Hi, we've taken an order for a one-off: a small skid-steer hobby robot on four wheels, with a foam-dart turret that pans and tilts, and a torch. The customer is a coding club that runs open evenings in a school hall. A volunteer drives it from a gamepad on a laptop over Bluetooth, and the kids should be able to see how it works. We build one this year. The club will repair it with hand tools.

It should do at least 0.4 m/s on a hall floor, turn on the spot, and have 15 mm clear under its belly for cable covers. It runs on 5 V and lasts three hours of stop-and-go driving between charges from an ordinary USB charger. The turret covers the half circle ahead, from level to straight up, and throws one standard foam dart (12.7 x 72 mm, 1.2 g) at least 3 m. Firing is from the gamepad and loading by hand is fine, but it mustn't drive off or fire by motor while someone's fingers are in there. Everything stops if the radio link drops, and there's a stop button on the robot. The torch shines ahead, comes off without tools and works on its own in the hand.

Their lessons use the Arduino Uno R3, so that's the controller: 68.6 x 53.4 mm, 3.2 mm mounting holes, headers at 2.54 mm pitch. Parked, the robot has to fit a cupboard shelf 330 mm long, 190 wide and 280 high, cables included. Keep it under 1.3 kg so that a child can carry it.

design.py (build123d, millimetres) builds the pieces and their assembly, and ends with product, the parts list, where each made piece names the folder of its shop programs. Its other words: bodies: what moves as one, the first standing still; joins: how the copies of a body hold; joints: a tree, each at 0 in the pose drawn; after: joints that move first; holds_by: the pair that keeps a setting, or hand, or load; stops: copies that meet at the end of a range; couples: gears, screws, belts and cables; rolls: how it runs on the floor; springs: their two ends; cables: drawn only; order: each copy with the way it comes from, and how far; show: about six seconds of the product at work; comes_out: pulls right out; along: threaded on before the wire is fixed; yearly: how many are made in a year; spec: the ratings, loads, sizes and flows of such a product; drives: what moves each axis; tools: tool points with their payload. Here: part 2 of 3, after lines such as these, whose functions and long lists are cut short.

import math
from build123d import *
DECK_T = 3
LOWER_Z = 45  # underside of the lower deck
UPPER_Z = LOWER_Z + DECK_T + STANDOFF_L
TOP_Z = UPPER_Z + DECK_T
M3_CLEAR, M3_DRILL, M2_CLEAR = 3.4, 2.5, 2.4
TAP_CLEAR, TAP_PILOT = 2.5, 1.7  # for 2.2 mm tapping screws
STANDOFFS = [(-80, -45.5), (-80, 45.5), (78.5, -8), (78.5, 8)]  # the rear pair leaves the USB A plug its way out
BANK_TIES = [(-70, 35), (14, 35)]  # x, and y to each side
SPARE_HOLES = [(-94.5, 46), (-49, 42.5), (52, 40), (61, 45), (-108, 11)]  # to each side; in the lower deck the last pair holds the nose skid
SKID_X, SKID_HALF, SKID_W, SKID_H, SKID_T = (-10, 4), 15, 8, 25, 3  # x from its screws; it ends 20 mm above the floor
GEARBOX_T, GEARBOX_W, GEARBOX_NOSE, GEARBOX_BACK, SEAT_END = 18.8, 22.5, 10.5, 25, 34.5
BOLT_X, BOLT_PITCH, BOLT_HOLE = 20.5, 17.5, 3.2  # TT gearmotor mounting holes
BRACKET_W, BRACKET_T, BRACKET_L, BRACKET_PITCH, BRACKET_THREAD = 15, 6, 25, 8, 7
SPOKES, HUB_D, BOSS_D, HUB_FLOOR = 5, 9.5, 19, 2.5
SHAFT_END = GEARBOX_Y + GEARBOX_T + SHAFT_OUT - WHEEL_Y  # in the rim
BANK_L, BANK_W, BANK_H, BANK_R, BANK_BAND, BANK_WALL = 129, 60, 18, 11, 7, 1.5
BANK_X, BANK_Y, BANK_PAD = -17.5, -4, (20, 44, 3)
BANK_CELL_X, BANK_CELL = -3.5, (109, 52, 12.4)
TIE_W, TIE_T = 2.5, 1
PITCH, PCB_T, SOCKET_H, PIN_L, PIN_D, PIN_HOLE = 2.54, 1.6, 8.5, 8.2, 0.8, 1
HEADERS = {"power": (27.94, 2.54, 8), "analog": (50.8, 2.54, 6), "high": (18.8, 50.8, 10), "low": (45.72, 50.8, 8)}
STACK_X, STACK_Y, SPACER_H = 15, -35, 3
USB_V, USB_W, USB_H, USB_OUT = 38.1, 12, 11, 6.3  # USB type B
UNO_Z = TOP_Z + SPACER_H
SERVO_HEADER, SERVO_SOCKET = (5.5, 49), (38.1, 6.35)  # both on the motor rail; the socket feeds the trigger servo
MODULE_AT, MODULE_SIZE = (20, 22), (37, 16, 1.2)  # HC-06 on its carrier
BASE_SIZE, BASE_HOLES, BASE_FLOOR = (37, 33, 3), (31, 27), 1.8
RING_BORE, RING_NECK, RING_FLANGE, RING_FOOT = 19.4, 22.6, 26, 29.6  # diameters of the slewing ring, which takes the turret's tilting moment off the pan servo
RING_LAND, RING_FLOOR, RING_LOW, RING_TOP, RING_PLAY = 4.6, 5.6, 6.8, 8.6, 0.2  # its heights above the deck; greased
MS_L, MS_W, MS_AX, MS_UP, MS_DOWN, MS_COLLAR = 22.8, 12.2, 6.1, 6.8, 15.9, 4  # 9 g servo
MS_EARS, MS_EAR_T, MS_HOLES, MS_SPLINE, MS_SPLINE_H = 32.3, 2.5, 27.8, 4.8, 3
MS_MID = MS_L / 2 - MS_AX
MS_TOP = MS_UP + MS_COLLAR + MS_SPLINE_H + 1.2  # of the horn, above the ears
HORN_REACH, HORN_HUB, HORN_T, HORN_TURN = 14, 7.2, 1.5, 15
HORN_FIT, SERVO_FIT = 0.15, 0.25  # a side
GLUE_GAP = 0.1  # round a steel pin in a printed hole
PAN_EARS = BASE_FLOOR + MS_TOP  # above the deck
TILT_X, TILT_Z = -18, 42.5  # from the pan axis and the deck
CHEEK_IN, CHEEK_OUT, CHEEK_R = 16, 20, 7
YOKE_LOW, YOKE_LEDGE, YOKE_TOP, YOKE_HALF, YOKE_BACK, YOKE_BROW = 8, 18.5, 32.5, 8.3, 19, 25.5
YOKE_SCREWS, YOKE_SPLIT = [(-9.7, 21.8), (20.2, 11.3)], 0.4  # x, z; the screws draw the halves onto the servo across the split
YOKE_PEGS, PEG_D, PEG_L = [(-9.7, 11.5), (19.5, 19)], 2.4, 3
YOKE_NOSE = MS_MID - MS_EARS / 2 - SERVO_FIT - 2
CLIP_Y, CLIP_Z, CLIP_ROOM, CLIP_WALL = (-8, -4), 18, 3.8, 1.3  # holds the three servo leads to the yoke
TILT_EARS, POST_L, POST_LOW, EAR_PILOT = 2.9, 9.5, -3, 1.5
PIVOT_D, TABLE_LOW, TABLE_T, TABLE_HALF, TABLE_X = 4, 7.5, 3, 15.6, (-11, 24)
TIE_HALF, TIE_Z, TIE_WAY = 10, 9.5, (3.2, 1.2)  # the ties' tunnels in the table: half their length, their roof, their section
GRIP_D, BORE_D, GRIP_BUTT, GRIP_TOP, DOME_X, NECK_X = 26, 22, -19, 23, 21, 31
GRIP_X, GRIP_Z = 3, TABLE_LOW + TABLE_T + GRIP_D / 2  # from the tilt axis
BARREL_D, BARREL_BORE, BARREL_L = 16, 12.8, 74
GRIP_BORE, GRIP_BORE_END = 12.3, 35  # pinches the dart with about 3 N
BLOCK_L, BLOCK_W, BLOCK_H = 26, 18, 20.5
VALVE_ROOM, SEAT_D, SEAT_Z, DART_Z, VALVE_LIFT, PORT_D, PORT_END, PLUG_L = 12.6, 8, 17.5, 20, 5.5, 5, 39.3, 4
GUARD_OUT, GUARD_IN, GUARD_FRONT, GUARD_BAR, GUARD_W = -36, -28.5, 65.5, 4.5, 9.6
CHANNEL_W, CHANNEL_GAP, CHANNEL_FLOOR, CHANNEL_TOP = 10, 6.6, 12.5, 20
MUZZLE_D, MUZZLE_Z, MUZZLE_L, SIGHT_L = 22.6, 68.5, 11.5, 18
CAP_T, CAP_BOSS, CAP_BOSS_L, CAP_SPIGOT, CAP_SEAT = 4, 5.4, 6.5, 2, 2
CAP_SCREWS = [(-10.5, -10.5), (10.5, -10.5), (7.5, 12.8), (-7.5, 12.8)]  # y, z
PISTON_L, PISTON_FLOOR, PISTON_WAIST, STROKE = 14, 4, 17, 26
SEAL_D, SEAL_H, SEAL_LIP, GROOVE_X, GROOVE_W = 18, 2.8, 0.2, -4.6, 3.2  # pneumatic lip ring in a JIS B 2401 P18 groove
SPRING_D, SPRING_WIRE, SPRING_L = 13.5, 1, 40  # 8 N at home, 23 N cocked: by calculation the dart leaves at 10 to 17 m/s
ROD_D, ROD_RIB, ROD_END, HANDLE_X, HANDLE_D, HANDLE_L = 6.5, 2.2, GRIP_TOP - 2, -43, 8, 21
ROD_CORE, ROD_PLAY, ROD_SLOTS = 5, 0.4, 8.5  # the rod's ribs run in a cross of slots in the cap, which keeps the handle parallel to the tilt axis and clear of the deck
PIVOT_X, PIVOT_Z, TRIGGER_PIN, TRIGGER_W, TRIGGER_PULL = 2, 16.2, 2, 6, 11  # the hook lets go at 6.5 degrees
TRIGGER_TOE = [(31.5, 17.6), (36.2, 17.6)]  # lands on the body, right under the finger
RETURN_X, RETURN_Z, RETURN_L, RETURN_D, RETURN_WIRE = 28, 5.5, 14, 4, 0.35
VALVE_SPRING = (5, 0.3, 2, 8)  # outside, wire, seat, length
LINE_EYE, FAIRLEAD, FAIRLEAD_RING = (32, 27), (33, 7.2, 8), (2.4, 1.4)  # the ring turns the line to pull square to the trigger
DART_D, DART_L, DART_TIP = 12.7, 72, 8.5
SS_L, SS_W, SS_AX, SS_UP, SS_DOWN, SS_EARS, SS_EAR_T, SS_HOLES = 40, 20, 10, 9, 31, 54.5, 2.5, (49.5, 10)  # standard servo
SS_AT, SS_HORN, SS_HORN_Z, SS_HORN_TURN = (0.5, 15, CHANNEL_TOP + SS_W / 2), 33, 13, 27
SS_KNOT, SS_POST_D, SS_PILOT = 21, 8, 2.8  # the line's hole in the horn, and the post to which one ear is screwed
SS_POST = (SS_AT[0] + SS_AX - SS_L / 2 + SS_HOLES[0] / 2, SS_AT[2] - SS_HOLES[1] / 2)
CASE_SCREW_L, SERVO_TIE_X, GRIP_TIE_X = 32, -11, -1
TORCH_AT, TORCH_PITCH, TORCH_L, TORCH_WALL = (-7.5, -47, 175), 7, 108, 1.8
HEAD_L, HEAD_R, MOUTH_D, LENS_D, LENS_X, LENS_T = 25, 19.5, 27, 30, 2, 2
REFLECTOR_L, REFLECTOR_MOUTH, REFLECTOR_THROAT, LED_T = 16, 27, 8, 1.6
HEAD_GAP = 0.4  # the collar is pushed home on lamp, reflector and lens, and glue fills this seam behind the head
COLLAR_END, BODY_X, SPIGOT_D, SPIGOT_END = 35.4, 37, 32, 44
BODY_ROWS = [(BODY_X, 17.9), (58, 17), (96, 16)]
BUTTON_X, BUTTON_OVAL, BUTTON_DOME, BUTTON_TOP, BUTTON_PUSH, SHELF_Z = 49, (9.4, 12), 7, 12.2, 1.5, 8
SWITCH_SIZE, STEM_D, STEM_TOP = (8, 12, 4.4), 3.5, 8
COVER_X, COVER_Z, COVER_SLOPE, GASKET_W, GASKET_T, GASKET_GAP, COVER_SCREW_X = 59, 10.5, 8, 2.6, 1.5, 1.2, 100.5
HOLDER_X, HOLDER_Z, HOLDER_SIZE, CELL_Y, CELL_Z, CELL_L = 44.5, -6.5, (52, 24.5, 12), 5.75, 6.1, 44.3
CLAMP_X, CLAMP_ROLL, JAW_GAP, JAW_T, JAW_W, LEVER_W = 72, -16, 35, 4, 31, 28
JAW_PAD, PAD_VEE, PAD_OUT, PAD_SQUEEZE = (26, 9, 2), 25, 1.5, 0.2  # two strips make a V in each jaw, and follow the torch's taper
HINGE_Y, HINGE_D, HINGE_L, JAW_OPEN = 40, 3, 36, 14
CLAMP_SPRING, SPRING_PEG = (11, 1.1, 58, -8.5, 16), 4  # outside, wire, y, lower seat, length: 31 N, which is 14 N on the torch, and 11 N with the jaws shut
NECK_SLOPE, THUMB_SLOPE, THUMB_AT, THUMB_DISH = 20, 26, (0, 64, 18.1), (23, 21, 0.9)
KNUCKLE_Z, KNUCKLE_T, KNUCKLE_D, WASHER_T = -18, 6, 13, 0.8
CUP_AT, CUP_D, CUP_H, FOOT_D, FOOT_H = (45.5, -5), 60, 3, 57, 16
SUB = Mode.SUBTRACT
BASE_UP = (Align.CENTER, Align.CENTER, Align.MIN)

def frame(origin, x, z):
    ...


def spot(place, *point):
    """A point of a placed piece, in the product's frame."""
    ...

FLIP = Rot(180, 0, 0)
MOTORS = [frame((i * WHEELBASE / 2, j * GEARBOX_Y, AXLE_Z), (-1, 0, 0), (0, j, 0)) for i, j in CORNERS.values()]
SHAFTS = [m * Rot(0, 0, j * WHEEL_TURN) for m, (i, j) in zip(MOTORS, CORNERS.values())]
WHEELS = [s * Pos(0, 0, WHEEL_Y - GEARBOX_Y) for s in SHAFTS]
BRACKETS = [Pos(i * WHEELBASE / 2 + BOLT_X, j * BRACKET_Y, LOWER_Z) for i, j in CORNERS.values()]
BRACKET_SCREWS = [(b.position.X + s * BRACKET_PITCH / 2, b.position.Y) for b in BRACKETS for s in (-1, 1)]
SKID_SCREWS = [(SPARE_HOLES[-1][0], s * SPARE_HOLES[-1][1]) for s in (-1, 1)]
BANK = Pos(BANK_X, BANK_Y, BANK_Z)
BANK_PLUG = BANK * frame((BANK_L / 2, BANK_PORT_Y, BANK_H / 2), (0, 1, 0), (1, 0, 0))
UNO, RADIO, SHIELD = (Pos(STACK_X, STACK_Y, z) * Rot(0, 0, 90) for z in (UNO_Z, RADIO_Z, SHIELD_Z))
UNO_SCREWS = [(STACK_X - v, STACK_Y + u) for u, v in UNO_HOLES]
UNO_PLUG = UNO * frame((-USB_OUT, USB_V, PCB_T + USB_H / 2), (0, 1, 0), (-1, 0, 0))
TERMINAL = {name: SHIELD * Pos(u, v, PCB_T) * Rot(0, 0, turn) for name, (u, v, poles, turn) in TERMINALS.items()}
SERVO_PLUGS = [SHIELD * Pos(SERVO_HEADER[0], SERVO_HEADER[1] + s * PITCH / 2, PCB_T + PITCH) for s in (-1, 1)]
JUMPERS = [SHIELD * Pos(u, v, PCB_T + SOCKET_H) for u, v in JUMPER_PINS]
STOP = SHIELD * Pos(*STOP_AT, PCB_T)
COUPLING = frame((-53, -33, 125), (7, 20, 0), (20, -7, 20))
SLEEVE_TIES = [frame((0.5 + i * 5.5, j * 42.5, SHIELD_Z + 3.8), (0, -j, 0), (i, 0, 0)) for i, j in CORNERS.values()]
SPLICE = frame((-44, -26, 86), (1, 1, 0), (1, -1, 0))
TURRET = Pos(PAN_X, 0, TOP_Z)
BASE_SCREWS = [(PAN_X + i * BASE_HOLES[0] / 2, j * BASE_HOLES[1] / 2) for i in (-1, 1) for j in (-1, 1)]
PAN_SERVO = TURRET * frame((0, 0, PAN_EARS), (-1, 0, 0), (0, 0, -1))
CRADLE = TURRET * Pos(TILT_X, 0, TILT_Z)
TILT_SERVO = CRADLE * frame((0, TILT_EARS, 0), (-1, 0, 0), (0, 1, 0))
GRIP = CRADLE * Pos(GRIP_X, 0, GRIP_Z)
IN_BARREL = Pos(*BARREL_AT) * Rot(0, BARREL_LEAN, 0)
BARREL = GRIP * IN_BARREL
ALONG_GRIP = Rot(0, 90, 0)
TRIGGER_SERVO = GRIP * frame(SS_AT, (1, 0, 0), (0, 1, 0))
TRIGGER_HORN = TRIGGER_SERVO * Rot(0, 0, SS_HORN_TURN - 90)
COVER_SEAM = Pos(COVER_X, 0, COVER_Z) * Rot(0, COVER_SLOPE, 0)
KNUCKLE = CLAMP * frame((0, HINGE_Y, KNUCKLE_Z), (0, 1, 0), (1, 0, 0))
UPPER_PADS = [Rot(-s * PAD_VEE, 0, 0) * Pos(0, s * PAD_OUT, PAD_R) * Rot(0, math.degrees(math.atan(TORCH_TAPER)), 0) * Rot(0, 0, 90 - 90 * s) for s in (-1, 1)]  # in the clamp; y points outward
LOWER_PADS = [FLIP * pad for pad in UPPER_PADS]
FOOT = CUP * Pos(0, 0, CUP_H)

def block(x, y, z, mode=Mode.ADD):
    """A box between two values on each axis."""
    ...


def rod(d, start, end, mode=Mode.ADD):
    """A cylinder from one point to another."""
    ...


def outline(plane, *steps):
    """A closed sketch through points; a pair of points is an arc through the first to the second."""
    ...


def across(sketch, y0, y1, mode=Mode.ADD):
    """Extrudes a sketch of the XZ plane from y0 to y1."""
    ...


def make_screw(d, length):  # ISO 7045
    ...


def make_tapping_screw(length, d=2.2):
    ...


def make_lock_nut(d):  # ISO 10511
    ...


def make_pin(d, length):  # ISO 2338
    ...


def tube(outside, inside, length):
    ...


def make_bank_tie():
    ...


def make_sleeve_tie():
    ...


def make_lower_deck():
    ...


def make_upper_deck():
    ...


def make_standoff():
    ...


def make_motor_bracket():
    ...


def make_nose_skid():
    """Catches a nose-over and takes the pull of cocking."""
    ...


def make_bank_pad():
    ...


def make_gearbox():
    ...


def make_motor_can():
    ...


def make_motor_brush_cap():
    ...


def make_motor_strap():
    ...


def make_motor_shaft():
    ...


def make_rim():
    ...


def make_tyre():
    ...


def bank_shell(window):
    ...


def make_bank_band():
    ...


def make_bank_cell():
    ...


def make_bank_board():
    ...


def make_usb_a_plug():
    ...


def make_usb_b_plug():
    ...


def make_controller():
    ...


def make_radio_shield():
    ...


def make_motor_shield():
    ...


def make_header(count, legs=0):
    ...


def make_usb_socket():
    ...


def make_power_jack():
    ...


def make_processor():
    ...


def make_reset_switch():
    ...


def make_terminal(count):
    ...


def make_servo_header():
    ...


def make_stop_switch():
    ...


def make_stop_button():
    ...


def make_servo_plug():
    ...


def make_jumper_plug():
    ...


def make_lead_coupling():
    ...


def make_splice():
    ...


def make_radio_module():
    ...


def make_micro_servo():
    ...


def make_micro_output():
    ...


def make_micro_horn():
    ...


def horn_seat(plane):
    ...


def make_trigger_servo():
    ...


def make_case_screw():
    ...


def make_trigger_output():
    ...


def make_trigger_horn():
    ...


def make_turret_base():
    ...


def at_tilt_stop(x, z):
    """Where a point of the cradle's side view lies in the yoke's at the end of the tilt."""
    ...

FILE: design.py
def yoke_half(side):
    """Half of the yoke that is clamped on the pan servo and closed round the slewing ring; side 1 holds the tilt horn, side -1 the pivot."""
    front, back, ears = -MS_AX - SERVO_FIT, MS_L - MS_AX + SERVO_FIT, MS_EARS / 2 + SERVO_FIT
    nose, tail, floor, gap = YOKE_NOSE, MS_MID + ears + 2, PAN_EARS - MS_UP - SERVO_FIT, YOKE_SPLIT / 2
    sole, neck, flange = RING_LAND + RING_PLAY, RING_NECK / 2 + RING_PLAY, RING_FLANGE / 2 + RING_PLAY
    span = lambda a, b: sorted((side * a, side * b))
    with BuildPart() as half:
        with Locations((0, 0, sole)):
            Cylinder(RING_FOOT / 2, RING_TOP + 2 - sole, align=BASE_UP)  # foot; it slides in over the heads of the base's screws
        block((-RING_FOOT, RING_FOOT), span(gap, -RING_FOOT), (0, YOKE_TOP), SUB)
        across(outline(Plane.XZ, (nose, YOKE_LOW), (tail, YOKE_LOW), (tail, YOKE_LEDGE), (YOKE_BACK, YOKE_LEDGE + 4), (YOKE_BACK, YOKE_TOP), (front, YOKE_TOP), (front, YOKE_BROW),
                       (nose + 1, YOKE_BROW), (nose, YOKE_BROW - 1)), *span(gap, YOKE_HALF))
        block((front, YOKE_BACK), span(gap, CHEEK_OUT), (YOKE_TOP - 3, YOKE_TOP))
        across(outline(Plane.XZ, (YOKE_BACK, YOKE_TOP - 3), (YOKE_BACK, YOKE_TOP + 0.5), (14.5, YOKE_TOP + 0.5), (-6, TILT_Z + CHEEK_R), (TILT_X, TILT_Z + CHEEK_R),
                       ((TILT_X - CHEEK_R, TILT_Z), (TILT_X, TILT_Z - CHEEK_R)), (TILT_X + 5, YOKE_TOP - 3)), *span(CHEEK_IN, CHEEK_OUT))
        chamfer([e for e in half.faces().sort_by(Axis.Y)[-1 if side > 0 else 0].edges() if e.center().Z > YOKE_TOP], 0.7)
        for x in (-2, 13):  # gussets under the shelf
            extrude(outline(Plane.YZ.offset(x), (side * YOKE_HALF, YOKE_TOP - 3), (side * CHEEK_IN, YOKE_TOP - 3), (side * YOKE_HALF, YOKE_TOP - 12)), amount=1, both=True)
        revolve(outline(Plane.XZ, (0, 0), (neck, 0), (neck, RING_LOW - RING_PLAY), (flange, RING_LOW - RING_PLAY), (flange, RING_TOP + RING_PLAY), (RING_BORE / 2, RING_TOP + RING_PLAY),
                        (RING_BORE / 2, floor), (0, floor)), Axis.Z, mode=SUB)  # groove for the ring
        block((front, back), span(0, MS_W / 2), (floor, YOKE_TOP + 1), SUB)
        block((MS_MID - ears, MS_MID + ears), span(0, MS_W / 2), (PAN_EARS - MS_EAR_T - SERVO_FIT, PAN_EARS), SUB)
        for x, z in YOKE_SCREWS:
            rod(TAP_PILOT if side > 0 else TAP_CLEAR, (x, 0, z), (x, side * YOKE_HALF, z), SUB)
            if side < 0:
                rod(4.6, (x, -5.5, z), (x, -YOKE_HALF, z), SUB)
        rod(M2_CLEAR if side > 0 else PIVOT_D + 0.4, (TILT_X, side * CHEEK_IN, TILT_Z), (TILT_X, side * CHEEK_OUT, TILT_Z), SUB)
        if side > 0:
            seat = Plane((TILT_X, TILT_EARS + MS_TOP, TILT_Z), x_dir=(1, 0, 0), z_dir=(0, 1, 0)).rotated((0, HORN_TURN, 0))
            extrude(horn_seat(seat), amount=2, dir=(0, -1, 0), mode=SUB)
            for x, z in YOKE_PEGS:
                rod(PEG_D, (x, gap, z), (x, -PEG_L, z))
            chamfer([e for face in half.faces().group_by(Axis.Y)[0] for e in face.edges()], 0.4)
        else:
            with Locations(frame((TILT_X, -CHEEK_IN, TILT_Z), (1, 0, 0), (0, -1, 0))):
                Cone(PIVOT_D / 2 + 0.6, PIVOT_D / 2 + 0.2, 0.4, align=BASE_UP, mode=SUB)
            for x, z in YOKE_PEGS:
                rod(PEG_D + 0.2, (x, 0, z), (x, -PEG_L - 0.6, z), SUB)
            heel, toe = at_tilt_stop(-12.2, POST_LOW), at_tilt_stop(-9.5, POST_LOW)  # the cradle's front post lands here, and the tooth takes the pull of cocking
            across(outline(Plane.XZ, (front, YOKE_BROW), (heel[0], YOKE_BROW), heel, toe, (front, YOKE_TOP + 0.5)), -YOKE_HALF, -2.4)
            tip, top = nose - CLIP_ROOM, CLIP_Z + CLIP_ROOM  # each lead slips into the clip edgewise
            across(outline(Plane.XZ, (nose, CLIP_Z - 3), (tip - CLIP_WALL, CLIP_Z - 1), (tip - CLIP_WALL, top + CLIP_WALL), (nose - 1.3, top + CLIP_WALL), (nose - 1.3, top), (tip, top),
                           (tip, CLIP_Z), (nose, CLIP_Z)), *CLIP_Y)
    return half.part


def make_horn_yoke():
    return yoke_half(1)


def make_pivot_yoke():
    return yoke_half(-1)


def make_cradle():
    top, leg, floor = TABLE_LOW + TABLE_T, TILT_EARS - MS_DOWN - 0.3, TIE_Z - TIE_WAY[1]
    with BuildPart() as cradle:
        block(TABLE_X, (-TABLE_HALF, TABLE_HALF), (TABLE_LOW, top))
        block(TABLE_X, (-TIE_HALF, TIE_HALF), (top, top + 3))  # saddle for the grip
        rod(GRIP_D, (TABLE_X[0], 0, GRIP_Z), (TABLE_X[1], 0, GRIP_Z), SUB)
        for s in (-1, 1):
            block((TABLE_X[0], 7), (s * (TABLE_HALF - 1.6), s * TABLE_HALF), (top, top + 4))  # rim
        for x in (SERVO_TIE_X, GRIP_TIE_X):  # a tie is pushed straight in over the far cheek, and a ramp turns its tail up inside the near rim
            extrude(outline(Plane.YZ.offset(GRIP_X + x), (TABLE_HALF, floor), (0.5 - TIE_HALF, floor), ((-12.2, floor + 1), (1.8 - TABLE_HALF, top + 1)), (1.8 - TABLE_HALF, top + 5), (-TIE_HALF, top + 5),
                            (-TIE_HALF, TIE_Z), (TIE_HALF, TIE_Z), (TIE_HALF, top + 5), (TABLE_HALF, top + 5)), amount=TIE_WAY[0] / 2, both=True, mode=SUB)
        for y, z in CAP_SCREWS[:2]:  # the lower screw bosses key the grip against rolling
            rod(CAP_BOSS + 0.4, (TABLE_X[0], y, GRIP_Z + z), (GRIP_X + GRIP_BUTT + CAP_BOSS_L + 0.2, y, GRIP_Z + z), SUB)
        across(outline(Plane.XZ, (-7, TABLE_LOW), (-5.5, 0), ((0, -5.5), (5.5, 0)), (12, TABLE_LOW)), -TABLE_HALF, leg)
        rod(PIVOT_D, (0, leg, 0), (0, -CHEEK_OUT, 0))
        chamfer(cradle.faces().sort_by(Axis.Y)[0].edges(), 0.4)
        for s in (-1, 1):  # posts for the servo's ears
            x = MS_MID + s * MS_HOLES / 2
            block((x - s * 2.3, x + s * 3), (TILT_EARS - POST_L, TILT_EARS), (POST_LOW, TABLE_LOW + 0.1))
            rod(EAR_PILOT, (x, TILT_EARS - POST_L, 0), (x, TILT_EARS, 0), SUB)
    return cradle.part


# ================================================================ blaster
def in_barrel(n, s):
    """A point of the barrel's side view (n above its axis, s along it) in the grip's side view."""
    x, y, z = spot(IN_BARREL, n, 0, s)
    return (x, z)


def pulled(x, z):
    """Where a point of the trigger lies at the end of the pull."""
    x, y, z = spot(Pos(PIVOT_X, 0, PIVOT_Z) * Rot(0, TRIGGER_PULL, 0), x - PIVOT_X, 0, z - PIVOT_Z)
    return (x, z)


def make_blaster_body():
    r, shoulder = GRIP_D / 2, SS_AT[0] + SS_AX + 0.2  # the trigger servo butts against it
    post_x, post_z = SS_POST
    with BuildPart(mode=Mode.PRIVATE) as barrel:
        with BuildSketch():
            with Locations((0.25, 0)):
                RectangleRounded(BLOCK_H, BLOCK_W, 4)
        extrude(amount=BLOCK_L)
        chamfer(barrel.faces().sort_by(Axis.Z)[-1].edges() + barrel.faces().sort_by(Axis.Z)[0].edges(), 0.8)
        Cylinder(BARREL_D / 2, BARREL_L, align=BASE_UP)
        rod(BARREL_D + 0.8, (0, 0, 35.5), (0, 0, 36.5))  # bead
        across(outline(Plane.XZ, (7, 1), (7, -2.5), (10.5, -2.5), (12, 0), (12, 31), (9.3, 35), (9.3, MUZZLE_Z - SIGHT_L - 0.2), (7, MUZZLE_Z - SIGHT_L - 0.2)), -3, 3)  # rear sight and top rail
        for s in (-1, 1):
            block((-6, 4), (s * (BLOCK_W / 2 - 0.5), s * BLOCK_W), (3, 16), SUB)  # side panels
            for x in (-3.5, -1, 1.5):
                block((x - 0.4, x + 0.4), (s * (BLOCK_W / 2 - 0.5), s * BLOCK_W / 2), (3, 16))  # with their ribs
    with BuildPart(mode=Mode.PRIVATE) as guard:
        inside = GUARD_FRONT - GUARD_BAR
        across(outline(Plane.XZ, (GUARD_OUT, 20), (GUARD_OUT, GUARD_FRONT - 8), ((GUARD_OUT + 2.3, GUARD_FRONT - 2.3), (GUARD_OUT + 8, GUARD_FRONT)), (-6.5, GUARD_FRONT - 0.5), (-6.5, inside - 3),
                       ((-9.5, inside - 0.8), (-14, inside)), (GUARD_IN + 3, inside), ((GUARD_IN + 0.9, inside - 0.9), (GUARD_IN, inside - 3)), (GUARD_IN, 20)), -GUARD_W / 2, GUARD_W / 2)
        chamfer(guard.faces().sort_by(Axis.Y)[0].edges() + guard.faces().sort_by(Axis.Y)[-1].edges(), 0.7)
        for s in (-1, 1):  # a groove runs round each side
            across(outline(Plane.XZ, (GUARD_OUT + 2.5, 34), (GUARD_OUT + 2.5, inside - 3), ((GUARD_OUT + 4.2, inside + 1.3), (GUARD_OUT + 8.5, inside + 3)), (-11, inside + 2.6), (-11, inside + 1.4),
                           (GUARD_OUT + 8.5, inside + 1.6), ((GUARD_OUT + 6, inside + 0.2), (GUARD_OUT + 5, inside - 3)), (GUARD_OUT + 5, 34)), *sorted((s * (GUARD_W / 2 - 0.4), s * GUARD_W)), SUB)
    with BuildPart() as body:
        revolve(outline(Plane.XZ, (GRIP_BUTT, 0), (GRIP_BUTT, r), (DOME_X, r), ((27, 11.2), (NECK_X, 6.5)), (NECK_X + 6, 6.5), (NECK_X + 6, 0)), Axis.X)
        for k in range(7):  # grip texture
            x = 2.5 + 2 * k
            revolve(outline(Plane.XZ, (x, r - 0.3), (x + 0.7, r - 0.3), (x + 0.7, r + 1), (x, r + 1)), Axis.X, mode=SUB)
        with Locations(*[Rot(s * angle, 0, 0) * Pos(2.5, 0, r - 0.3) for s in (-1, 1) for angle in range(40, 130, 10)]):
            Box(12.7, 0.7, 1, align=(Align.MIN, Align.CENTER, Align.MIN), mode=SUB)
        across(outline(Plane.XZ, (GRIP_BUTT, 5), (GRIP_BUTT, CHANNEL_TOP), (shoulder, CHANNEL_TOP), (shoulder, CHANNEL_TOP + 4), in_barrel(GUARD_OUT + 1, 31), in_barrel(GUARD_IN + 1, 26.5),
                       in_barrel(-11, 29), in_barrel(-5, 32), in_barrel(-5, 18)), -CHANNEL_W / 2, CHANNEL_W / 2)  # channel for the trigger
        with Locations(Pos(*FAIRLEAD) * ALONG_GRIP):
            Torus(*FAIRLEAD_RING)
        rod(SS_POST_D, (post_x, 0, post_z), (post_x, SS_AT[1], post_z))
        extrude(outline(Plane.YZ.offset(post_x), (0, 5), (9, 5), (SS_AT[1] - 1, post_z - 3), (0, post_z - 3)), amount=1.5, both=True)  # its rib
        for y, z in CAP_SCREWS:
            rod(CAP_BOSS, (GRIP_BUTT, y, z), (GRIP_BUTT + CAP_BOSS_L, y, z))
        with Locations(IN_BARREL):
            add(barrel.part)
            add(guard.part)
        across(outline(Plane.XZ, (GRIP_BUTT - 1, CHANNEL_FLOOR), (GRIP_TOP + 1, CHANNEL_FLOOR), (RETURN_X - 2.5, 10.5), (RETURN_X + 2.5, 10), *(pulled(*p) for p in TRIGGER_TOE), in_barrel(-10.5, 23),
                       in_barrel(-9.4, 23), in_barrel(-9.4, BLOCK_L + 0.2), in_barrel(-8.5, 28), in_barrel(-8.5, 36), in_barrel(GUARD_IN + 1, 49), in_barrel(GUARD_OUT - 1, 49),
                       (GRIP_BUTT - 1, CHANNEL_TOP + 5)), -CHANNEL_GAP / 2, CHANNEL_GAP / 2, SUB)
        revolve(outline(Plane.XZ, (GRIP_BUTT, 0), (GRIP_BUTT, BORE_D / 2 + 0.6), (GRIP_BUTT + 1.2, BORE_D / 2), (GRIP_TOP, BORE_D / 2), (GRIP_TOP, 6.5), (GRIP_TOP + 2.2, PORT_D / 2), (PORT_END, PORT_D / 2),
                        (PORT_END, 0)), Axis.X, mode=SUB)  # cylinder and air port
        room, seat, bore = VALVE_ROOM / 2, SEAT_D / 2, BARREL_BORE / 2
        revolve(outline(Plane.XZ, (0, -1), (room, -1), (room, SEAT_Z), (seat, SEAT_Z), (seat, DART_Z - 0.5), (GRIP_BORE / 2, DART_Z - 0.5), (GRIP_BORE / 2, GRIP_BORE_END), (bore, GRIP_BORE_END + 3),
                        (bore, BARREL_L - 0.6), (bore + 0.7, BARREL_L + 0.1), (0, BARREL_L + 0.1)).moved(IN_BARREL), Axis(Plane(IN_BARREL).origin, Plane(IN_BARREL).z_dir), mode=SUB)  # valve chamber and barrel
        block((-15.8, -10), (-CHANNEL_GAP / 2, CHANNEL_GAP / 2), (9, r + 1), SUB)  # window for the hook
        block((GRIP_TIE_X - 1.5, GRIP_TIE_X + 1.5), (-r, r), (CHANNEL_TOP - TIE_T, CHANNEL_TOP + 1), SUB)
        rod(TRIGGER_PIN + GLUE_GAP, (PIVOT_X, -r, PIVOT_Z), (PIVOT_X, r, PIVOT_Z), SUB)
        rod(RETURN_D + 0.6, (RETURN_X, 0, RETURN_Z), (RETURN_X, 0, r), SUB)
        rod(SS_PILOT, (post_x, SS_AT[1] - 8.5, post_z), (post_x, SS_AT[1], post_z), SUB)
        for y, z in CAP_SCREWS:
            rod(TAP_PILOT, (GRIP_BUTT, y, z), (GRIP_BUTT + CAP_BOSS_L, y, z), SUB)
    return body.part


def make_muzzle():
    r = MUZZLE_D / 2
    with BuildPart() as muzzle:
        revolve(outline(Plane.XZ, (BARREL_D / 2 + 0.5, 0), (r - 0.8, 0), (r, 1), (r, MUZZLE_L - 1), ((r - 1.1, MUZZLE_L), (r - 2.2, MUZZLE_L - 1)), (r - 2.2, BARREL_L - MUZZLE_Z + 1),
                        (BARREL_BORE / 2 + 0.7, BARREL_L - MUZZLE_Z + 1), (BARREL_BORE / 2 + 0.7, BARREL_L - MUZZLE_Z), (BARREL_D / 2 + 0.1, BARREL_L - MUZZLE_Z), (BARREL_D / 2 + 0.1, 0.4)), Axis.Z)
        across(outline(Plane.XZ, (BARREL_D / 2 + 0.1, -SIGHT_L), (10.5, -SIGHT_L), (12.2, 3 - SIGHT_L), (12.2, 5), (10.5, 8), (10, 1), (BARREL_D / 2 + 0.1, 1)), -4, 4)  # front sight
    return muzzle.part


def ribbed(x, d, rib):
    with BuildSketch(Plane.YZ.offset(x)) as section:
        Rectangle(d, rib)
        Rectangle(rib, d)
        Circle(d / 2, mode=Mode.INTERSECT)
    return section.sketch


def make_grip_cap():
    with BuildPart() as cap:
        with BuildSketch(Plane.YZ):
            Circle(GRIP_D / 2)
            with Locations(*CAP_SCREWS):
                Circle(CAP_BOSS / 2)
            Polygon(*CAP_SCREWS, align=None)
        extrude(amount=-CAP_T)
        rod(BORE_D - 0.3, (0, 0, 0), (CAP_SPIGOT, 0, 0))
        chamfer(cap.faces().sort_by(Axis.X)[-1].edges(), 0.4)
        rod(SPRING_D + 0.9, (-CAP_SEAT, 0, 0), (CAP_SPIGOT, 0, 0), SUB)
        rod(ROD_CORE + ROD_PLAY, (-CAP_T, 0, 0), (0, 0, 0), SUB)
        extrude(ribbed(-CAP_T, ROD_SLOTS, ROD_RIB + ROD_PLAY), amount=CAP_T, mode=SUB)  # the slots' ends let air in behind the piston
        for y, z in CAP_SCREWS:
            rod(TAP_CLEAR, (-CAP_T, y, z), (0, y, z), SUB)
    return cap.part


def make_piston():
    r, groove, front = BORE_D / 2 - 0.25, SEAL_D / 2, GROOVE_X + GROOVE_W
    with BuildPart() as piston:
        revolve(outline(Plane.XZ, (0, TAP_CLEAR / 2), (0, r - 0.5), (-0.5, r), (front, r), (front, groove), (GROOVE_X, groove), (GROOVE_X, r), (-6, r), (-6, PISTON_WAIST / 2), (2.5 - PISTON_L, PISTON_WAIST / 2),
                        (2 - PISTON_L, r), (1.2 - PISTON_L, r), (-PISTON_L, r - 1.9), (-PISTON_L, SPRING_D / 2 + 0.45), (-PISTON_FLOOR, SPRING_D / 2 + 0.45), (-PISTON_FLOOR, ROD_D / 2 + 0.5),
                        (0.4 - PISTON_FLOOR, ROD_D / 2 + 0.1), (ROD_END - GRIP_TOP, ROD_D / 2 + 0.1), (ROD_END - GRIP_TOP, TAP_CLEAR / 2)), Axis.X)
    return piston.part


def make_piston_ring():
    """Greased. Its lips press lightly on groove and bore, and the air of the shot spreads them; in cocking they let air in."""
    inner, outer, middle = SEAL_D / 2, BORE_D / 2, (SEAL_D + BORE_D) / 4
    with BuildPart() as ring:
        revolve(outline(Plane.XZ, (0, inner + 0.2), (0, outer - 0.2), (SEAL_H - 0.2, outer + SEAL_LIP), (SEAL_H, outer - 0.3), (1.2, middle), (SEAL_H, inner + 0.3), (SEAL_H - 0.2, inner - SEAL_LIP)), Axis.X)
    return ring.part


def make_plunger():
    with BuildPart() as plunger:
        rod(HANDLE_D, (HANDLE_X, -HANDLE_L / 2, 0), (HANDLE_X, HANDLE_L / 2, 0))
        fillet(plunger.edges().filter_by(GeomType.CIRCLE), 1.2)
        rod(HANDLE_D + 1.6, (HANDLE_X, -3.5, 0), (HANDLE_X, 3.5, 0))
        extrude(ribbed(HANDLE_X, ROD_D, ROD_RIB), amount=ROD_END - HANDLE_X)
        rod(ROD_CORE, (ROD_END - 11, 0, 0), (ROD_END, 0, 0))  # boss for the piston's screw
        chamfer(plunger.faces().sort_by(Axis.X)[-1].edges(), 0.4)
        rod(TAP_PILOT, (ROD_END - 9, 0, 0), (ROD_END, 0, 0), SUB)
    return plunger.part


def make_trigger():
    r = CHANNEL_FLOOR
    hook = [(-14.4, 12.3), ((-14, 10.8), (-13.4, 9)), (-12.8, 9), (-10.6, 11.6)]  # its face is an arc about the pin, undercut by 2 to 3 degrees; its back is the cocking ramp
    with BuildPart() as trigger:
        across(outline(Plane.XZ, (-14.4, 15.8), *hook, (-10.6, r), (-7, r), (-4.5, 13.8), (PIVOT_X, 13.6), (18, 16.3), (25, 17.5), *TRIGGER_TOE, in_barrel(-12.8, 33), in_barrel(-12.8, 42.8),
                       (in_barrel(-19, 41.6), in_barrel(GUARD_IN + 0.8, 44)), in_barrel(GUARD_IN + 0.8, 30), (PIVOT_X, 18.5)), -TRIGGER_W / 2, TRIGGER_W / 2)
        rod(TRIGGER_PIN + 0.3, (PIVOT_X, -r, PIVOT_Z), (PIVOT_X, r, PIVOT_Z), SUB)
        rod(RETURN_D + 0.4, (RETURN_X, 0, r), (RETURN_X, 0, RETURN_Z + RETURN_L), SUB)
        rod(1.4, (LINE_EYE[0], -r, LINE_EYE[1]), (LINE_EYE[0], r, LINE_EYE[1]), SUB)  # for the line
        for n, s in ((-25, 39.5), (-15.5, 38.5)):
            x, z = in_barrel(n, s)
            for side in (-1, 1):
                rod(1.6, (x, side * (TRIGGER_W / 2 - 0.6), z), (x, side * TRIGGER_W, z), SUB)  # dimples
    return trigger.part


def make_valve():
    """A spool that covers the air port. A seated dart pushes it back, and the air in front of it holds it there during the shot."""
    face, (d, wire, seat, length) = SEAT_Z - VALVE_LIFT, VALVE_SPRING
    with BuildPart() as valve:
        rod(VALVE_ROOM - 0.4, (0, 0, PLUG_L), (0, 0, face))
        chamfer(valve.faces().sort_by(Axis.Z)[-1].edges(), 0.3)
        rod(d + 0.8, (0, 0, PLUG_L), (0, 0, seat + length), SUB)
        with BuildSketch(Plane.XY.offset(face)):
            Rectangle(SEAT_D, 1.2)
            Rectangle(1.2, SEAT_D)
            Circle(SEAT_D / 2 - 0.3, mode=Mode.INTERSECT)
        extrude(amount=DART_Z - face)
        rod(3, (0, 0, face), (0, 0, DART_Z + 30))  # the dart's peg
        chamfer(valve.faces().sort_by(Axis.Z)[-1].edges(), 0.6)
    return valve.part


def make_valve_cap():
    with BuildPart() as cap:
        rod(VALVE_ROOM - 0.2, (0, 0, 0), (0, 0, PLUG_L))
        chamfer(cap.faces().sort_by(Axis.Z)[-1].edges(), 0.4)
        rod(VALVE_ROOM + 1.1, (0, 0, -1), (0, 0, 0))
        rod(VALVE_SPRING[0] + 0.8, (0, 0, VALVE_SPRING[2]), (0, 0, PLUG_L), SUB)
        rod(1.5, (0, 0, -1), (0, 0, PLUG_L), SUB)  # vents the room behind the spool
    return cap.part


def make_launch_spring():
    return tube(SPRING_D, SPRING_D - 2 * SPRING_WIRE, SPRING_L)


def make_trigger_spring():
    return tube(RETURN_D, RETURN_D - 2 * RETURN_WIRE, RETURN_L)


def make_valve_spring():
    return tube(VALVE_SPRING[0], VALVE_SPRING[0] - 2 * VALVE_SPRING[1], VALVE_SPRING[3])


def make_dart_tip():
    with BuildPart() as tip:
        Cylinder(DART_D / 2 - 0.1, DART_TIP, align=BASE_UP)
        fillet(tip.faces().sort_by(Axis.Z)[-1].edges(), 3.5)
    return tip.part


# ================================================================ torch
def torch_hull(inset):
    end = TORCH_L - inset
    with BuildPart() as hull:
        revolve(outline(Plane.XY, (BODY_X, 0), *((x, r - inset) for x, r in BODY_ROWS), ((103.5 - 0.6 * inset, 13.2 - 0.8 * inset), (end - 0.6, 6.5 - 0.2 * inset)),
                        ((end - 0.15, 3.2), (end, 0))), Axis.X)
    return hull.part


def above_seam(lift, start):
    with BuildPart() as room:
        with Locations(COVER_SEAM * Pos(-10, 0, lift)):
            Box(80, 60, 30, align=(Align.MIN, Align.CENTER, Align.MIN))
        block((0, start), (-40, 40), (-40, 60), SUB)
    return room.part


def make_torch_body():
    hull, hollow, cover = torch_hull(0), torch_hull(TORCH_WALL), above_seam(-GASKET_GAP / 2, COVER_X)
    with BuildPart(mode=Mode.PRIVATE) as inner:
        block((SPIGOT_END + 0.3, BUTTON_X + 6), (-17, 17), (SHELF_Z - 1.8, SHELF_Z))  # shelf for the switch
        for y in (-7, 7):
            block((SPIGOT_END + 0.3, 98), (y - 0.8, y + 0.8), (-18, HOLDER_Z))  # rails for the cell holder
        block((HOLDER_X + HOLDER_SIZE[0] + 0.1, 98), (-7, 7), (-18, HOLDER_Z + 3))
        rod(7.4, (COVER_SCREW_X, 0, -18), (COVER_SCREW_X, 0, 1))
        add(torch_hull(TORCH_WALL / 2), mode=Mode.INTERSECT)
    with BuildPart() as body:
        add(hull)
        add(hollow, mode=SUB)
        rod(SPIGOT_D + 0.3, (BODY_X, 0, 0), (SPIGOT_END + 0.3, 0, 0), SUB)
        add(inner.part)
        add(cover, mode=SUB)
        with BuildSketch(Plane.XY.offset(SHELF_Z + 2)):
            with Locations((BUTTON_X, 0)):
                Ellipse(*(size / 2 + 0.4 for size in BUTTON_OVAL))
        extrude(amount=10, mode=SUB)
        rod(TAP_CLEAR, (COVER_SCREW_X, 0, -18), (COVER_SCREW_X, 0, 1), SUB)
        rod(4.8, (COVER_SCREW_X, 0, -18), (COVER_SCREW_X, 0, -2), SUB)
        rod(TAP_CLEAR, (SPIGOT_END - 3, 0, -20), (SPIGOT_END - 3, 0, -14), SUB)
        rod(4.6, (SPIGOT_END - 3, 0, -20), (SPIGOT_END - 3, 0, -17.5), SUB)
    return body.part


def make_torch_cover():
    hull, hollow, room = torch_hull(0), torch_hull(TORCH_WALL), above_seam(GASKET_GAP / 2, COVER_X + 0.3)
    with BuildPart(mode=Mode.PRIVATE) as post:
        rod(5, (COVER_SCREW_X, 0, 1), (COVER_SCREW_X, 0, 18))
        end = HOLDER_X + HOLDER_SIZE[0]
        block((end - 3, end - 1.5), (-9, 9), (HOLDER_Z + HOLDER_SIZE[2] + 0.2, 18))  # keeps the cell holder down
        add(torch_hull(TORCH_WALL / 2), mode=Mode.INTERSECT)
    with BuildPart() as cover:
        add(hull)
        add(hollow, mode=SUB)
        add(room, mode=Mode.INTERSECT)
        add(post.part)
        rod(TAP_PILOT, (COVER_SCREW_X, 0, 1), (COVER_SCREW_X, 0, 9), SUB)
    return cover.part


def make_torch_gasket():
    with BuildPart() as gasket:
        with BuildSketch():
            with BuildLine():
                tail = TangentArc((48.5, 0), (47.9, 4.8), tangent=(0, 1))
                corner = TangentArc(tail @ 1, (35.7, 14.2), tangent=tail % 1)
                TangentArc(corner @ 1, (1.6, 11.5), tangent=corner % 1)
                mirror(about=Plane.XZ)
                offset(amount=GASKET_W / 2)
            make_face()
        extrude(amount=GASKET_T)
    return gasket.part


def make_torch_head():
    with BuildPart() as head:
        revolve(outline(Plane.XY, (0.6, MOUTH_D / 2), (0, MOUTH_D / 2 + 1), (0, 15.6), ((0.7, 17.2), (2.6, 18.1)), ((13, 19.2), (HEAD_L, HEAD_R)), (HEAD_L, 17.5), (HEAD_L - 0.4, 17.1),
                        (HEAD_L - 5.5, 17.1), (HEAD_L - 7.5, LENS_D / 2 + 0.2), (LENS_X, LENS_D / 2 + 0.2), (LENS_X, MOUTH_D / 2)), Axis.X)
    return head.part


def make_torch_collar():
    seat, shoulder, r = LENS_X + LENS_T + REFLECTOR_L + LED_T, HEAD_L + HEAD_GAP, SPIGOT_D / 2
    with BuildPart() as collar:
        revolve(outline(Plane.XY, (seat, 6), (seat, 16.6), (seat + 0.4, 17), (shoulder, 17), (shoulder, HEAD_R - 0.2), (COLLAR_END, 17.9), (COLLAR_END, r), (SPIGOT_END - 0.5, r), (SPIGOT_END, r - 0.5),
                        (SPIGOT_END, r - 1.8), (seat + 2, r - 1.8), (seat + 2, 6)), Axis.X)
        block((seat + 2, SPIGOT_END), (-2.5, 2.5), (1 - r, 5.5 - r))  # rib for the screw
        for s in (-1, 1):
            block((COLLAR_END, SPIGOT_END), (s * (r - 5.5), s * (r - 1)), (-1, 1))  # stops for the cell holder
        rod(TAP_PILOT, (SPIGOT_END - 3, 0, -r), (SPIGOT_END - 3, 0, 6 - r), SUB)
    return collar.part


def make_lens():
    with BuildPart() as lens:
        Cylinder(LENS_D / 2, LENS_T, align=BASE_UP)
    return lens.part


def make_reflector():
    with BuildPart() as reflector:  # also the lamp's heat sink
        revolve(outline(Plane.XZ, (REFLECTOR_THROAT / 2, 0), (LENS_D / 2, 0), (LENS_D / 2, REFLECTOR_L), (REFLECTOR_MOUTH / 2, REFLECTOR_L), (REFLECTOR_THROAT / 2, 1)), Axis.Z)
    return reflector.part


def make_lamp():
    with BuildPart() as lamp:
        Cylinder(10, LED_T, align=BASE_UP)
        Cylinder(REFLECTOR_THROAT / 2 - 0.2, LED_T + 3.5, align=BASE_UP)
        fillet(lamp.faces().sort_by(Axis.Z)[-1].edges(), 2.4)
    return lamp.part


def make_torch_switch():
    with BuildPart() as switch:
        Box(*SWITCH_SIZE, align=BASE_UP)
        block((-1, 1), (-9, 9), (0.6, 0.9))  # solder tabs
        rod(STEM_D + 0.1, (0, 0, 1), (0, 0, SWITCH_SIZE[2]), SUB)
    return switch.part


def make_switch_stem():
    with BuildPart() as stem:
        rod(STEM_D, (0, 0, 1 + BUTTON_PUSH), (0, 0, STEM_TOP))
    return stem.part


def make_torch_button():
    low = SWITCH_SIZE[2] + BUTTON_PUSH + 0.5
    with BuildPart() as button:
        with BuildSketch(Plane.XY.offset(low)):
            Ellipse(*(size / 2 for size in BUTTON_OVAL))
        extrude(amount=BUTTON_TOP)
        with Locations((0, 0, BUTTON_TOP - BUTTON_DOME)):
            Sphere(BUTTON_DOME, rotation=(0, 90, 0), mode=Mode.INTERSECT)
        rod(STEM_D + 0.2, (0, 0, low), (0, 0, STEM_TOP), SUB)
    return button.part


def make_cell_holder():
    length, width, height = HOLDER_SIZE
    with BuildPart() as holder:
        block((0, length), (-width / 2, width / 2), (0, height))
        for y in (-CELL_Y, CELL_Y):
            rod(10.9, ((length - CELL_L) / 2, y, CELL_Z + 0.3), ((length + CELL_L) / 2, y, CELL_Z + 0.3), SUB)  # IEC R03 (AAA)
            block(((length - CELL_L) / 2, (length + CELL_L) / 2), (y - 5.45, y + 5.45), (CELL_Z + 0.3, height), SUB)
    return holder.part


def make_cell():
    with BuildPart() as cell:
        Cylinder(5.15, 43.1, align=BASE_UP)
        chamfer(cell.edges().filter_by(GeomType.CIRCLE), 0.4)
        Cylinder(1.85, CELL_L, align=BASE_UP)
    return cell.part


# ================================================================ phone clamp
def jaw_plan(tip, end):
    """Wide over the torch, narrower along the lever."""
    a, b = JAW_W / 2, LEVER_W / 2
    with BuildSketch() as plan:
        with BuildLine():
            FilletPolyline((0, tip), (a, tip), (a, 4), radius=2)
            flank = TangentArc((a, 4), ((a + b) / 2, 16), tangent=(0, 1))
            TangentArc(flank @ 1, (b, 28), tangent=flank % 1)
            FilletPolyline((b, 28), (b, end), (0, end), radius=8)
            mirror(about=Plane.YZ)
        make_face()
    return plan.sketch


def pad_seats(pads, run_out):
    """Cuts the two faces of a jaw's V; they run on beyond the pads' outer edges by run_out."""
    length, width, thickness = JAW_PAD
    with Locations(*pads):
        block((-JAW_W, JAW_W), (-width / 2 - 0.2, width / 2 + run_out), (-3, thickness), SUB)


def make_upper_jaw():
    low, (d, wire, y, seat, length) = JAW_GAP / 2, CLAMP_SPRING
    thumb, (across_dish, along_dish, depth) = Plane(Location(THUMB_AT, (THUMB_SLOPE, 0, 0))), THUMB_DISH
    with BuildPart(mode=Mode.PRIVATE) as boss:  # the spring's seat and peg
        rod(d + 2, (0, y, seat + length), (0, y, low))
        rod(d - 2 * wire - 0.8, (0, y, seat + length - SPRING_PEG), (0, y, seat + length))
        chamfer(boss.faces().sort_by(Axis.Z)[0].edges(), 0.8)
        split(bisect_by=thumb.offset(-2), keep=Keep.BOTTOM)
    with BuildPart() as jaw:
        with BuildSketch(Plane.YZ):
            with BuildLine():
                beak = CenterArc((-4.1, 9.4), 14.6, 182, -92 - NECK_SLOPE)
                neck = PolarLine(beak @ 1, 34, -NECK_SLOPE)
                hollow = JernArc(neck @ 1, neck % 1, 25, NECK_SLOPE + THUMB_SLOPE)
                lever = PolarLine(hollow @ 1, 30, THUMB_SLOPE)
                under = Spline((16.5, 9.5), (27, 6.8), (HINGE_Y, 5.4), (55, 8.8), (78, 20.8))
                Polyline(beak @ 0, (-16.2, 8.7), (-14.6, 12.3), (-5, low), (5, low), (14, 12.6), under @ 0)
                Line(lever @ 1, under @ 1)
            make_face()
        extrude(amount=JAW_W, both=True)
        extrude(jaw_plan(-22, 77), amount=40, both=True, mode=Mode.INTERSECT)
        back = [face for face in jaw.faces() if face.normal_at().Z > 0.3]
        fillet([e for face in back for e in face.edges() if abs(e.center().X) > 1 or e.center().Y > THUMB_AT[1]], 1.2)
        for s in (-1, 1):
            extrude(outline(Plane.YZ.offset(s * (LEVER_W / 2 - 1.9)), (19, 10), (HINGE_Y - 3, -4), ((HINGE_Y, -5), (HINGE_Y + 3, -4)), (62, 13.5), (HINGE_Y, 7.5)), amount=1.2, both=True)  # cheeks
        with BuildSketch(thumb.offset(depth / 2)):  # dish for the thumb, inside a rim
            RectangleRounded(across_dish, along_dish, 6)
        with BuildSketch(thumb.offset(-depth)):
            RectangleRounded(across_dish - 5, along_dish - 5, 3.5)
        loft(mode=SUB)
        add(boss.part)
        pad_seats(UPPER_PADS, 0.2)
        rod(HINGE_D + 0.4, (-JAW_W, HINGE_Y, 0), (JAW_W, HINGE_Y, 0), SUB)
    return jaw.part


def make_lower_jaw():
    top, r, (d, wire, y, seat, length) = -JAW_GAP / 2, KNUCKLE_D / 2, CLAMP_SPRING
    low = top - JAW_T
    with BuildPart() as jaw:
        with BuildSketch(Plane.YZ):
            with BuildLine():
                belly = Spline((-15.5, -17.3), (-10, low + 0.8), (0, low), (9, low), (22, -17.5), (HINGE_Y, -11), (54, -11), (67, -11))
                inside = Spline((14.6, -12.3), (24, -11), (HINGE_Y, -6), (54, -5.5), (67, -7))
                Polyline(belly @ 0, (-14.6, -12.3), (-5, top), (5, top), inside @ 0)
                Line(belly @ 1, inside @ 1)
            make_face()
        extrude(amount=JAW_W, both=True)
        extrude(jaw_plan(-16.5, 66), amount=40, both=True, mode=Mode.INTERSECT)
        pad_seats(LOWER_PADS, 6)
        for s in (-1, 1):
            extrude(outline(Plane.YZ.offset(s * (LEVER_W / 2 - 4.9)), (21, -13), (HINGE_Y - 3, 3.4), ((HINGE_Y, 4.5), (HINGE_Y + 3, 3.4)), (60, -7.5), (HINGE_Y, -8)), amount=1.5, both=True)  # cheeks
        rod(d + 1, (0, y, seat), (0, y, seat + 5), SUB)  # the spring's seat and peg
        with Locations((0, y, seat)):
            Cone(d / 2 - wire - 0.4, d / 2 - wire - 0.8, SPRING_PEG, align=BASE_UP)
        extrude(outline(Plane.YZ, (HINGE_Y - r - 3, -10.5), (HINGE_Y - r, KNUCKLE_Z), ((HINGE_Y, KNUCKLE_Z - r), (HINGE_Y + r, KNUCKLE_Z)), (HINGE_Y + r + 2, -8.5), (HINGE_Y, -8.5)), amount=KNUCKLE_T, dir=(1, 0, 0))
        rod(4.5, (0, HINGE_Y, KNUCKLE_Z), (KNUCKLE_T, HINGE_Y, KNUCKLE_Z), SUB)
        rod(HINGE_D + GLUE_GAP, (-JAW_W, HINGE_Y, 0), (JAW_W, HINGE_Y, 0), SUB)
    return jaw.part


def make_jaw_pad():
    length, width, thickness = JAW_PAD
    with BuildPart() as pad:
        with BuildSketch() as plan:
            RectangleRounded(length, width, 1)
            with Locations((0, width / 2)):
                with GridLocations(3.8, 0, 6, 1):
                    SlotOverall(7, 2, rotation=90, mode=SUB)  # ribs along the outer edge
            fillet([v for v in plan.vertices().group_by(Axis.Y)[-1] if abs(v.X) < length / 2 - 2], 0.5)
        extrude(amount=thickness)
    return pad.part


def make_clamp_spring():
    d, wire, y, seat, length = CLAMP_SPRING
    return tube(d, d - 2 * wire, length)


def make_mount_foot():
    r, eye, knuckle = FOOT_D / 2, FOOT.inverse() * KNUCKLE, KNUCKLE_D / 2
    with BuildPart() as foot:
        revolve(outline(Plane.XZ, (0, 0), (r, 0), (r, 3), ((21.5, FOOT_H - 5.3), (11, FOOT_H)), (0, FOOT_H)), Axis.Z)
        extrude(outline(Plane(eye), (-2, -25), (18, -19), (knuckle, 0), ((0, knuckle), (-knuckle, 0))), amount=KNUCKLE_T, dir=-Plane(eye).z_dir)  # stalk
        revolve(outline(Plane.XZ, (0, -1), (0, 5), (8, 5), (8, FOOT_H - 2.4), (10.5, FOOT_H - 2.4), ((20, FOOT_H - 7.1), (r - 2.4, 2.2)), (r - 2.4, -1)), Axis.Z, mode=SUB)
        with Locations(eye):
            Cylinder(2.25, 2 * KNUCKLE_T + 2, mode=SUB)
        with Locations((0, 0, FOOT_H)):
            CounterBoreHole(2.25, 6, 4.5, FOOT_H)
    return foot.part


def make_suction_cup():
    with BuildPart() as cup:
        revolve(outline(Plane.XZ, (0, 0), (CUP_D / 2, 0), (CUP_D / 2, 1.2), (FOOT_D / 2, CUP_H), (18, CUP_H), (7, CUP_H + 5), (2, CUP_H + 5), (2, CUP_H + FOOT_H - 0.5), (0, CUP_H + FOOT_H - 0.5)), Axis.Z)
    return cup.part


# ================================================================ assembly
if __name__ == "__main__":
    m3x8, m3x12, m3x30, m2x12, m2x10, m2x8 = make_screw(3, 8), make_screw(3, 12), make_screw(3, 30), make_screw(2, 12), make_screw(2, 10), make_screw(2, 8)
    tap6, tap9, tap13 = make_tapping_screw(6.5), make_tapping_screw(9.5), make_tapping_screw(13)

    m2_nut, m3_nut, washer, ear_screw = make_lock_nut(2), make_lock_nut(3), tube(9, 4.3, WASHER_T), make_tapping_screw(9.5, 1.9)
    standoff, bracket, rim, tyre, bank_pad, bank_tie = make_standoff(), make_motor_bracket(), make_rim(), make_tyre(), make_bank_pad(), make_bank_tie()
    gearbox, can, brush_cap, strap, shaft = make_gearbox(), make_motor_can(), make_motor_brush_cap(), make_motor_strap(), make_motor_shaft()
    servo, output, horn, case_screw = make_micro_servo(), make_micro_output(), make_micro_horn(), make_case_screw()
    sockets, stackers = ({n: make_header(n, legs) for n in (6, 8, 10)} for legs in (0, PIN_L))
    spacer, terminal, servo_plug, jumper_plug, jaw_pad, cell = tube(4, 2.2, SPACER_H), make_terminal(5), make_servo_plug(), make_jumper_plug(), make_jaw_pad(), make_cell()
    sleeve_tie = make_sleeve_tie()
    bolts = [m * Pos(-BOLT_X, s * BOLT_PITCH / 2, 0) for m in MOTORS for s in (-1, 1)]
    headers = lambda boards, n: [b * Pos(u, v, PCB_T) for b in boards for u, v, count in HEADERS.values() if count == n]
    bank_middle, half_band = BANK * Pos(0, 0, BANK_H / 2), Pos(0, 0, BANK_BAND / 2)
    assembly = Compound(children=[
        Pos(0, 0, LOWER_Z) * make_lower_deck(),  # Lower deck-1
        Pos(0, 0, UPPER_Z) * make_upper_deck(),  # Upper deck-1
        *[Pos(x, y, LOWER_Z + DECK_T) * standoff for x, y in STANDOFFS],  # Standoff
        *[Pos(x, y, LOWER_Z) * FLIP * m3x8 for x, y in STANDOFFS],  # Deck screw
        *[Pos(x, y, TOP_Z) * m3x8 for x, y in STANDOFFS],  # Deck screw
        *[Pos(x, y, LOWER_Z + DECK_T) * m3x8 for x, y in BRACKET_SCREWS],  # Deck screw
        *[b * bracket for b in BRACKETS],  # Motor bracket
        Pos(SPARE_HOLES[-1][0], 0, LOWER_Z) * make_nose_skid(),  # Nose skid-1
        *[Pos(x, y, LOWER_Z + DECK_T) * m3x12 for x, y in SKID_SCREWS],  # Skid screw
        *[Pos(x, y, LOWER_Z - SKID_T) * FLIP * m3_nut for x, y in SKID_SCREWS],  # Skid nut
        *[m * gearbox for m in MOTORS],  # Gearbox
        *[m * can for m in MOTORS],  # Motor
        *[m * brush_cap for m in MOTORS],  # Brush cap
        *[m * strap for m in MOTORS],  # Motor strap
        *[s * shaft for s in SHAFTS],  # Wheel shaft
        *[b * Pos(0, 0, GEARBOX_T) * m3x30 for b in bolts],  # Motor bolt
        *[b * Pos(0, 0, -BRACKET_T) * FLIP * m3_nut for b in bolts],  # Motor nut
        *[w * rim for w in WHEELS],  # Rim
        *[w * tyre for w in WHEELS],  # Tyre
        *[w * Pos(0, 0, SHAFT_END + HUB_FLOOR) * tap9 for w in WHEELS],  # Wheel screw
        *[Pos(x, BANK_Y, LOWER_Z + DECK_T) * bank_pad for x in (-40, 20)],  # Bank pad
        bank_middle * FLIP * half_band * bank_shell(False),  # Bank floor-1
        bank_middle * half_band * bank_shell(True),  # Bank lid-1
        bank_middle * make_bank_band(),  # Bank band-1
        BANK * Pos(BANK_CELL_X, 0, BANK_WALL) * make_bank_cell(),  # Bank cell-1
        BANK * make_bank_board(),  # Bank board-1
        *[Pos(x, 0, LOWER_Z) * bank_tie for x, y in BANK_TIES],  # Bank tie
        BANK_PLUG * make_usb_a_plug(),  # USB A plug-1
        UNO_PLUG * make_usb_b_plug(),  # USB B plug-1
        *[Pos(x, y, TOP_Z) * spacer for x, y in UNO_SCREWS],  # Board spacer
        UNO * make_controller(),  # Controller-1
        UNO * Pos(0, USB_V, PCB_T) * make_usb_socket(),  # USB socket-1
        UNO * Pos(0, 7.7, PCB_T) * make_power_jack(),  # Power jack-1
        UNO * Pos(45.5, 16.5, PCB_T) * make_processor(),  # Processor-1
        UNO * Pos(5, 49, PCB_T) * make_reset_switch(),  # Reset switch-1
        *[p * sockets[6] for p in headers([UNO], 6)],  # Socket 6
        *[p * sockets[8] for p in headers([UNO], 8)],  # Socket 8
        *[p * sockets[10] for p in headers([UNO], 10)],  # Socket 10
        *[Pos(x, y, UNO_Z + PCB_T) * m2x12 for x, y in UNO_SCREWS],  # Board screw
        *[Pos(x, y, TOP_Z + BASE_SIZE[2]) * m2x10 for x, y in BASE_SCREWS],  # Base screw
        *[Pos(x, y, UPPER_Z) * FLIP * m2_nut for x, y in UNO_SCREWS + BASE_SCREWS],  # M2 nut
        RADIO * make_radio_shield(),  # Radio shield-1
        RADIO * Pos(*MODULE_AT, PCB_T) * make_radio_module(),  # Radio module-1
        SHIELD * make_motor_shield(),  # Motor shield-1
        *[p * stackers[6] for p in headers([RADIO, SHIELD], 6)],  # Stacking header 6
        *[p * stackers[8] for p in headers([RADIO, SHIELD], 8)],  # Stacking header 8
        *[p * stackers[10] for p in headers([RADIO, SHIELD], 10)],  # Stacking header 10
        *[TERMINAL[name] * terminal for name in ("near", "far")],  # Motor terminal
        TERMINAL["supply"] * make_terminal(2),  # Supply terminal-1
        SHIELD * Pos(*SERVO_HEADER, PCB_T) * make_servo_header(),  # Servo header-1
        SHIELD * Pos(*SERVO_SOCKET, PCB_T) * make_header(2, 3),  # Servo socket-1
        STOP * make_stop_switch(),  # Stop switch-1
        STOP * make_stop_button(),  # Stop button-1
        *[p * servo_plug for p in SERVO_PLUGS],  # Servo plug
        *[p * jumper_plug for p in JUMPERS],  # Jumper plug
        COUPLING * make_lead_coupling(),  # Lead coupling-1
        SPLICE * make_splice(),  # Splice-1
        *[p * sleeve_tie for p in SLEEVE_TIES],  # Sleeve tie
        TURRET * make_turret_base(),  # Turret base-1
        TURRET * make_horn_yoke(),  # Horn yoke-1
        TURRET * make_pivot_yoke(),  # Pivot yoke-1
        *[TURRET * frame((x, -5.5, z), (1, 0, 0), (0, -1, 0)) * tap13 for x, z in YOKE_SCREWS],  # Yoke screw
        *[p * servo for p in (PAN_SERVO, TILT_SERVO)],  # Micro servo
        *[p * output for p in (PAN_SERVO, TILT_SERVO)],  # Micro servo output
        *[p * horn for p in (PAN_SERVO * Rot(0, 0, 180), TILT_SERVO * Rot(0, 0, 180 + HORN_TURN))],  # Micro servo horn
        *[p * m2x8 for p in (TURRET * FLIP, TILT_SERVO * Pos(0, 0, CHEEK_OUT - TILT_EARS))],  # Horn screw
        CRADLE * make_cradle(),  # Cradle-1
        *[TILT_SERVO * Pos(s * MS_HOLES / 2 - MS_MID, 0, MS_EAR_T) * ear_screw for s in (-1, 1)],  # Ear screw
        GRIP * make_blaster_body(),  # Blaster body-1
        BARREL * Pos(0, 0, MUZZLE_Z) * make_muzzle(),  # Muzzle-1
        GRIP * Pos(GRIP_BUTT, 0, 0) * make_grip_cap(),  # Grip cap-1
        *[GRIP * frame((GRIP_BUTT - CAP_T, y, z), (0, 1, 0), (-1, 0, 0)) * tap9 for y, z in CAP_SCREWS],  # Cap screw
        GRIP * Pos(GRIP_TOP, 0, 0) * make_piston(),  # Piston-1
        GRIP * Pos(GRIP_TOP + GROOVE_X, 0, 0) * make_piston_ring(),  # Piston ring-1
        GRIP * Pos(GRIP_TOP, 0, 0) * ALONG_GRIP * tap9,  # Piston screw-1
        GRIP * make_plunger(),  # Plunger-1
        GRIP * Pos(GRIP_BUTT - CAP_SEAT, 0, 0) * ALONG_GRIP * make_launch_spring(),  # Launch spring-1
        GRIP * make_trigger(),  # Trigger-1
        GRIP * frame((PIVOT_X, -CHANNEL_W / 2, PIVOT_Z), (1, 0, 0), (0, 1, 0)) * make_pin(TRIGGER_PIN, CHANNEL_W),  # Trigger pin-1
        GRIP * Pos(RETURN_X, 0, RETURN_Z) * make_trigger_spring(),  # Trigger spring-1
        BARREL * make_valve(),  # Valve-1
        BARREL * make_valve_cap(),  # Valve cap-1
        BARREL * Pos(0, 0, VALVE_SPRING[2]) * make_valve_spring(),  # Valve spring-1
        BARREL * Pos(0, 0, DART_Z) * tube(DART_D, 5.5, DART_L - DART_TIP),  # Dart-1
        BARREL * Pos(0, 0, DART_Z + DART_L - DART_TIP) * make_dart_tip(),  # Dart tip-1
        TRIGGER_SERVO * make_trigger_servo(),  # Trigger servo-1
        *[TRIGGER_SERVO * Pos(SS_AX - SS_L / 2 + i * (SS_L / 2 - 2.8), j * (SS_W / 2 - 2.8), 1.5 - SS_DOWN) * FLIP * case_screw for i in (-1, 1) for j in (-1, 1)],  # Servo case screw
        GRIP * frame((SS_POST[0], SS_AT[1] + SS_EAR_T, SS_POST[1]), (1, 0, 0), (0, 1, 0)) * make_tapping_screw(9.5, 3.5),  # Post screw-1
        TRIGGER_HORN * make_trigger_output(),  # Trigger servo output-1
        TRIGGER_HORN * make_trigger_horn(),  # Trigger horn-1
        TRIGGER_HORN * Pos(0, 0, SS_HORN_Z + 3) * make_screw(3, 6),  # Trigger horn screw-1
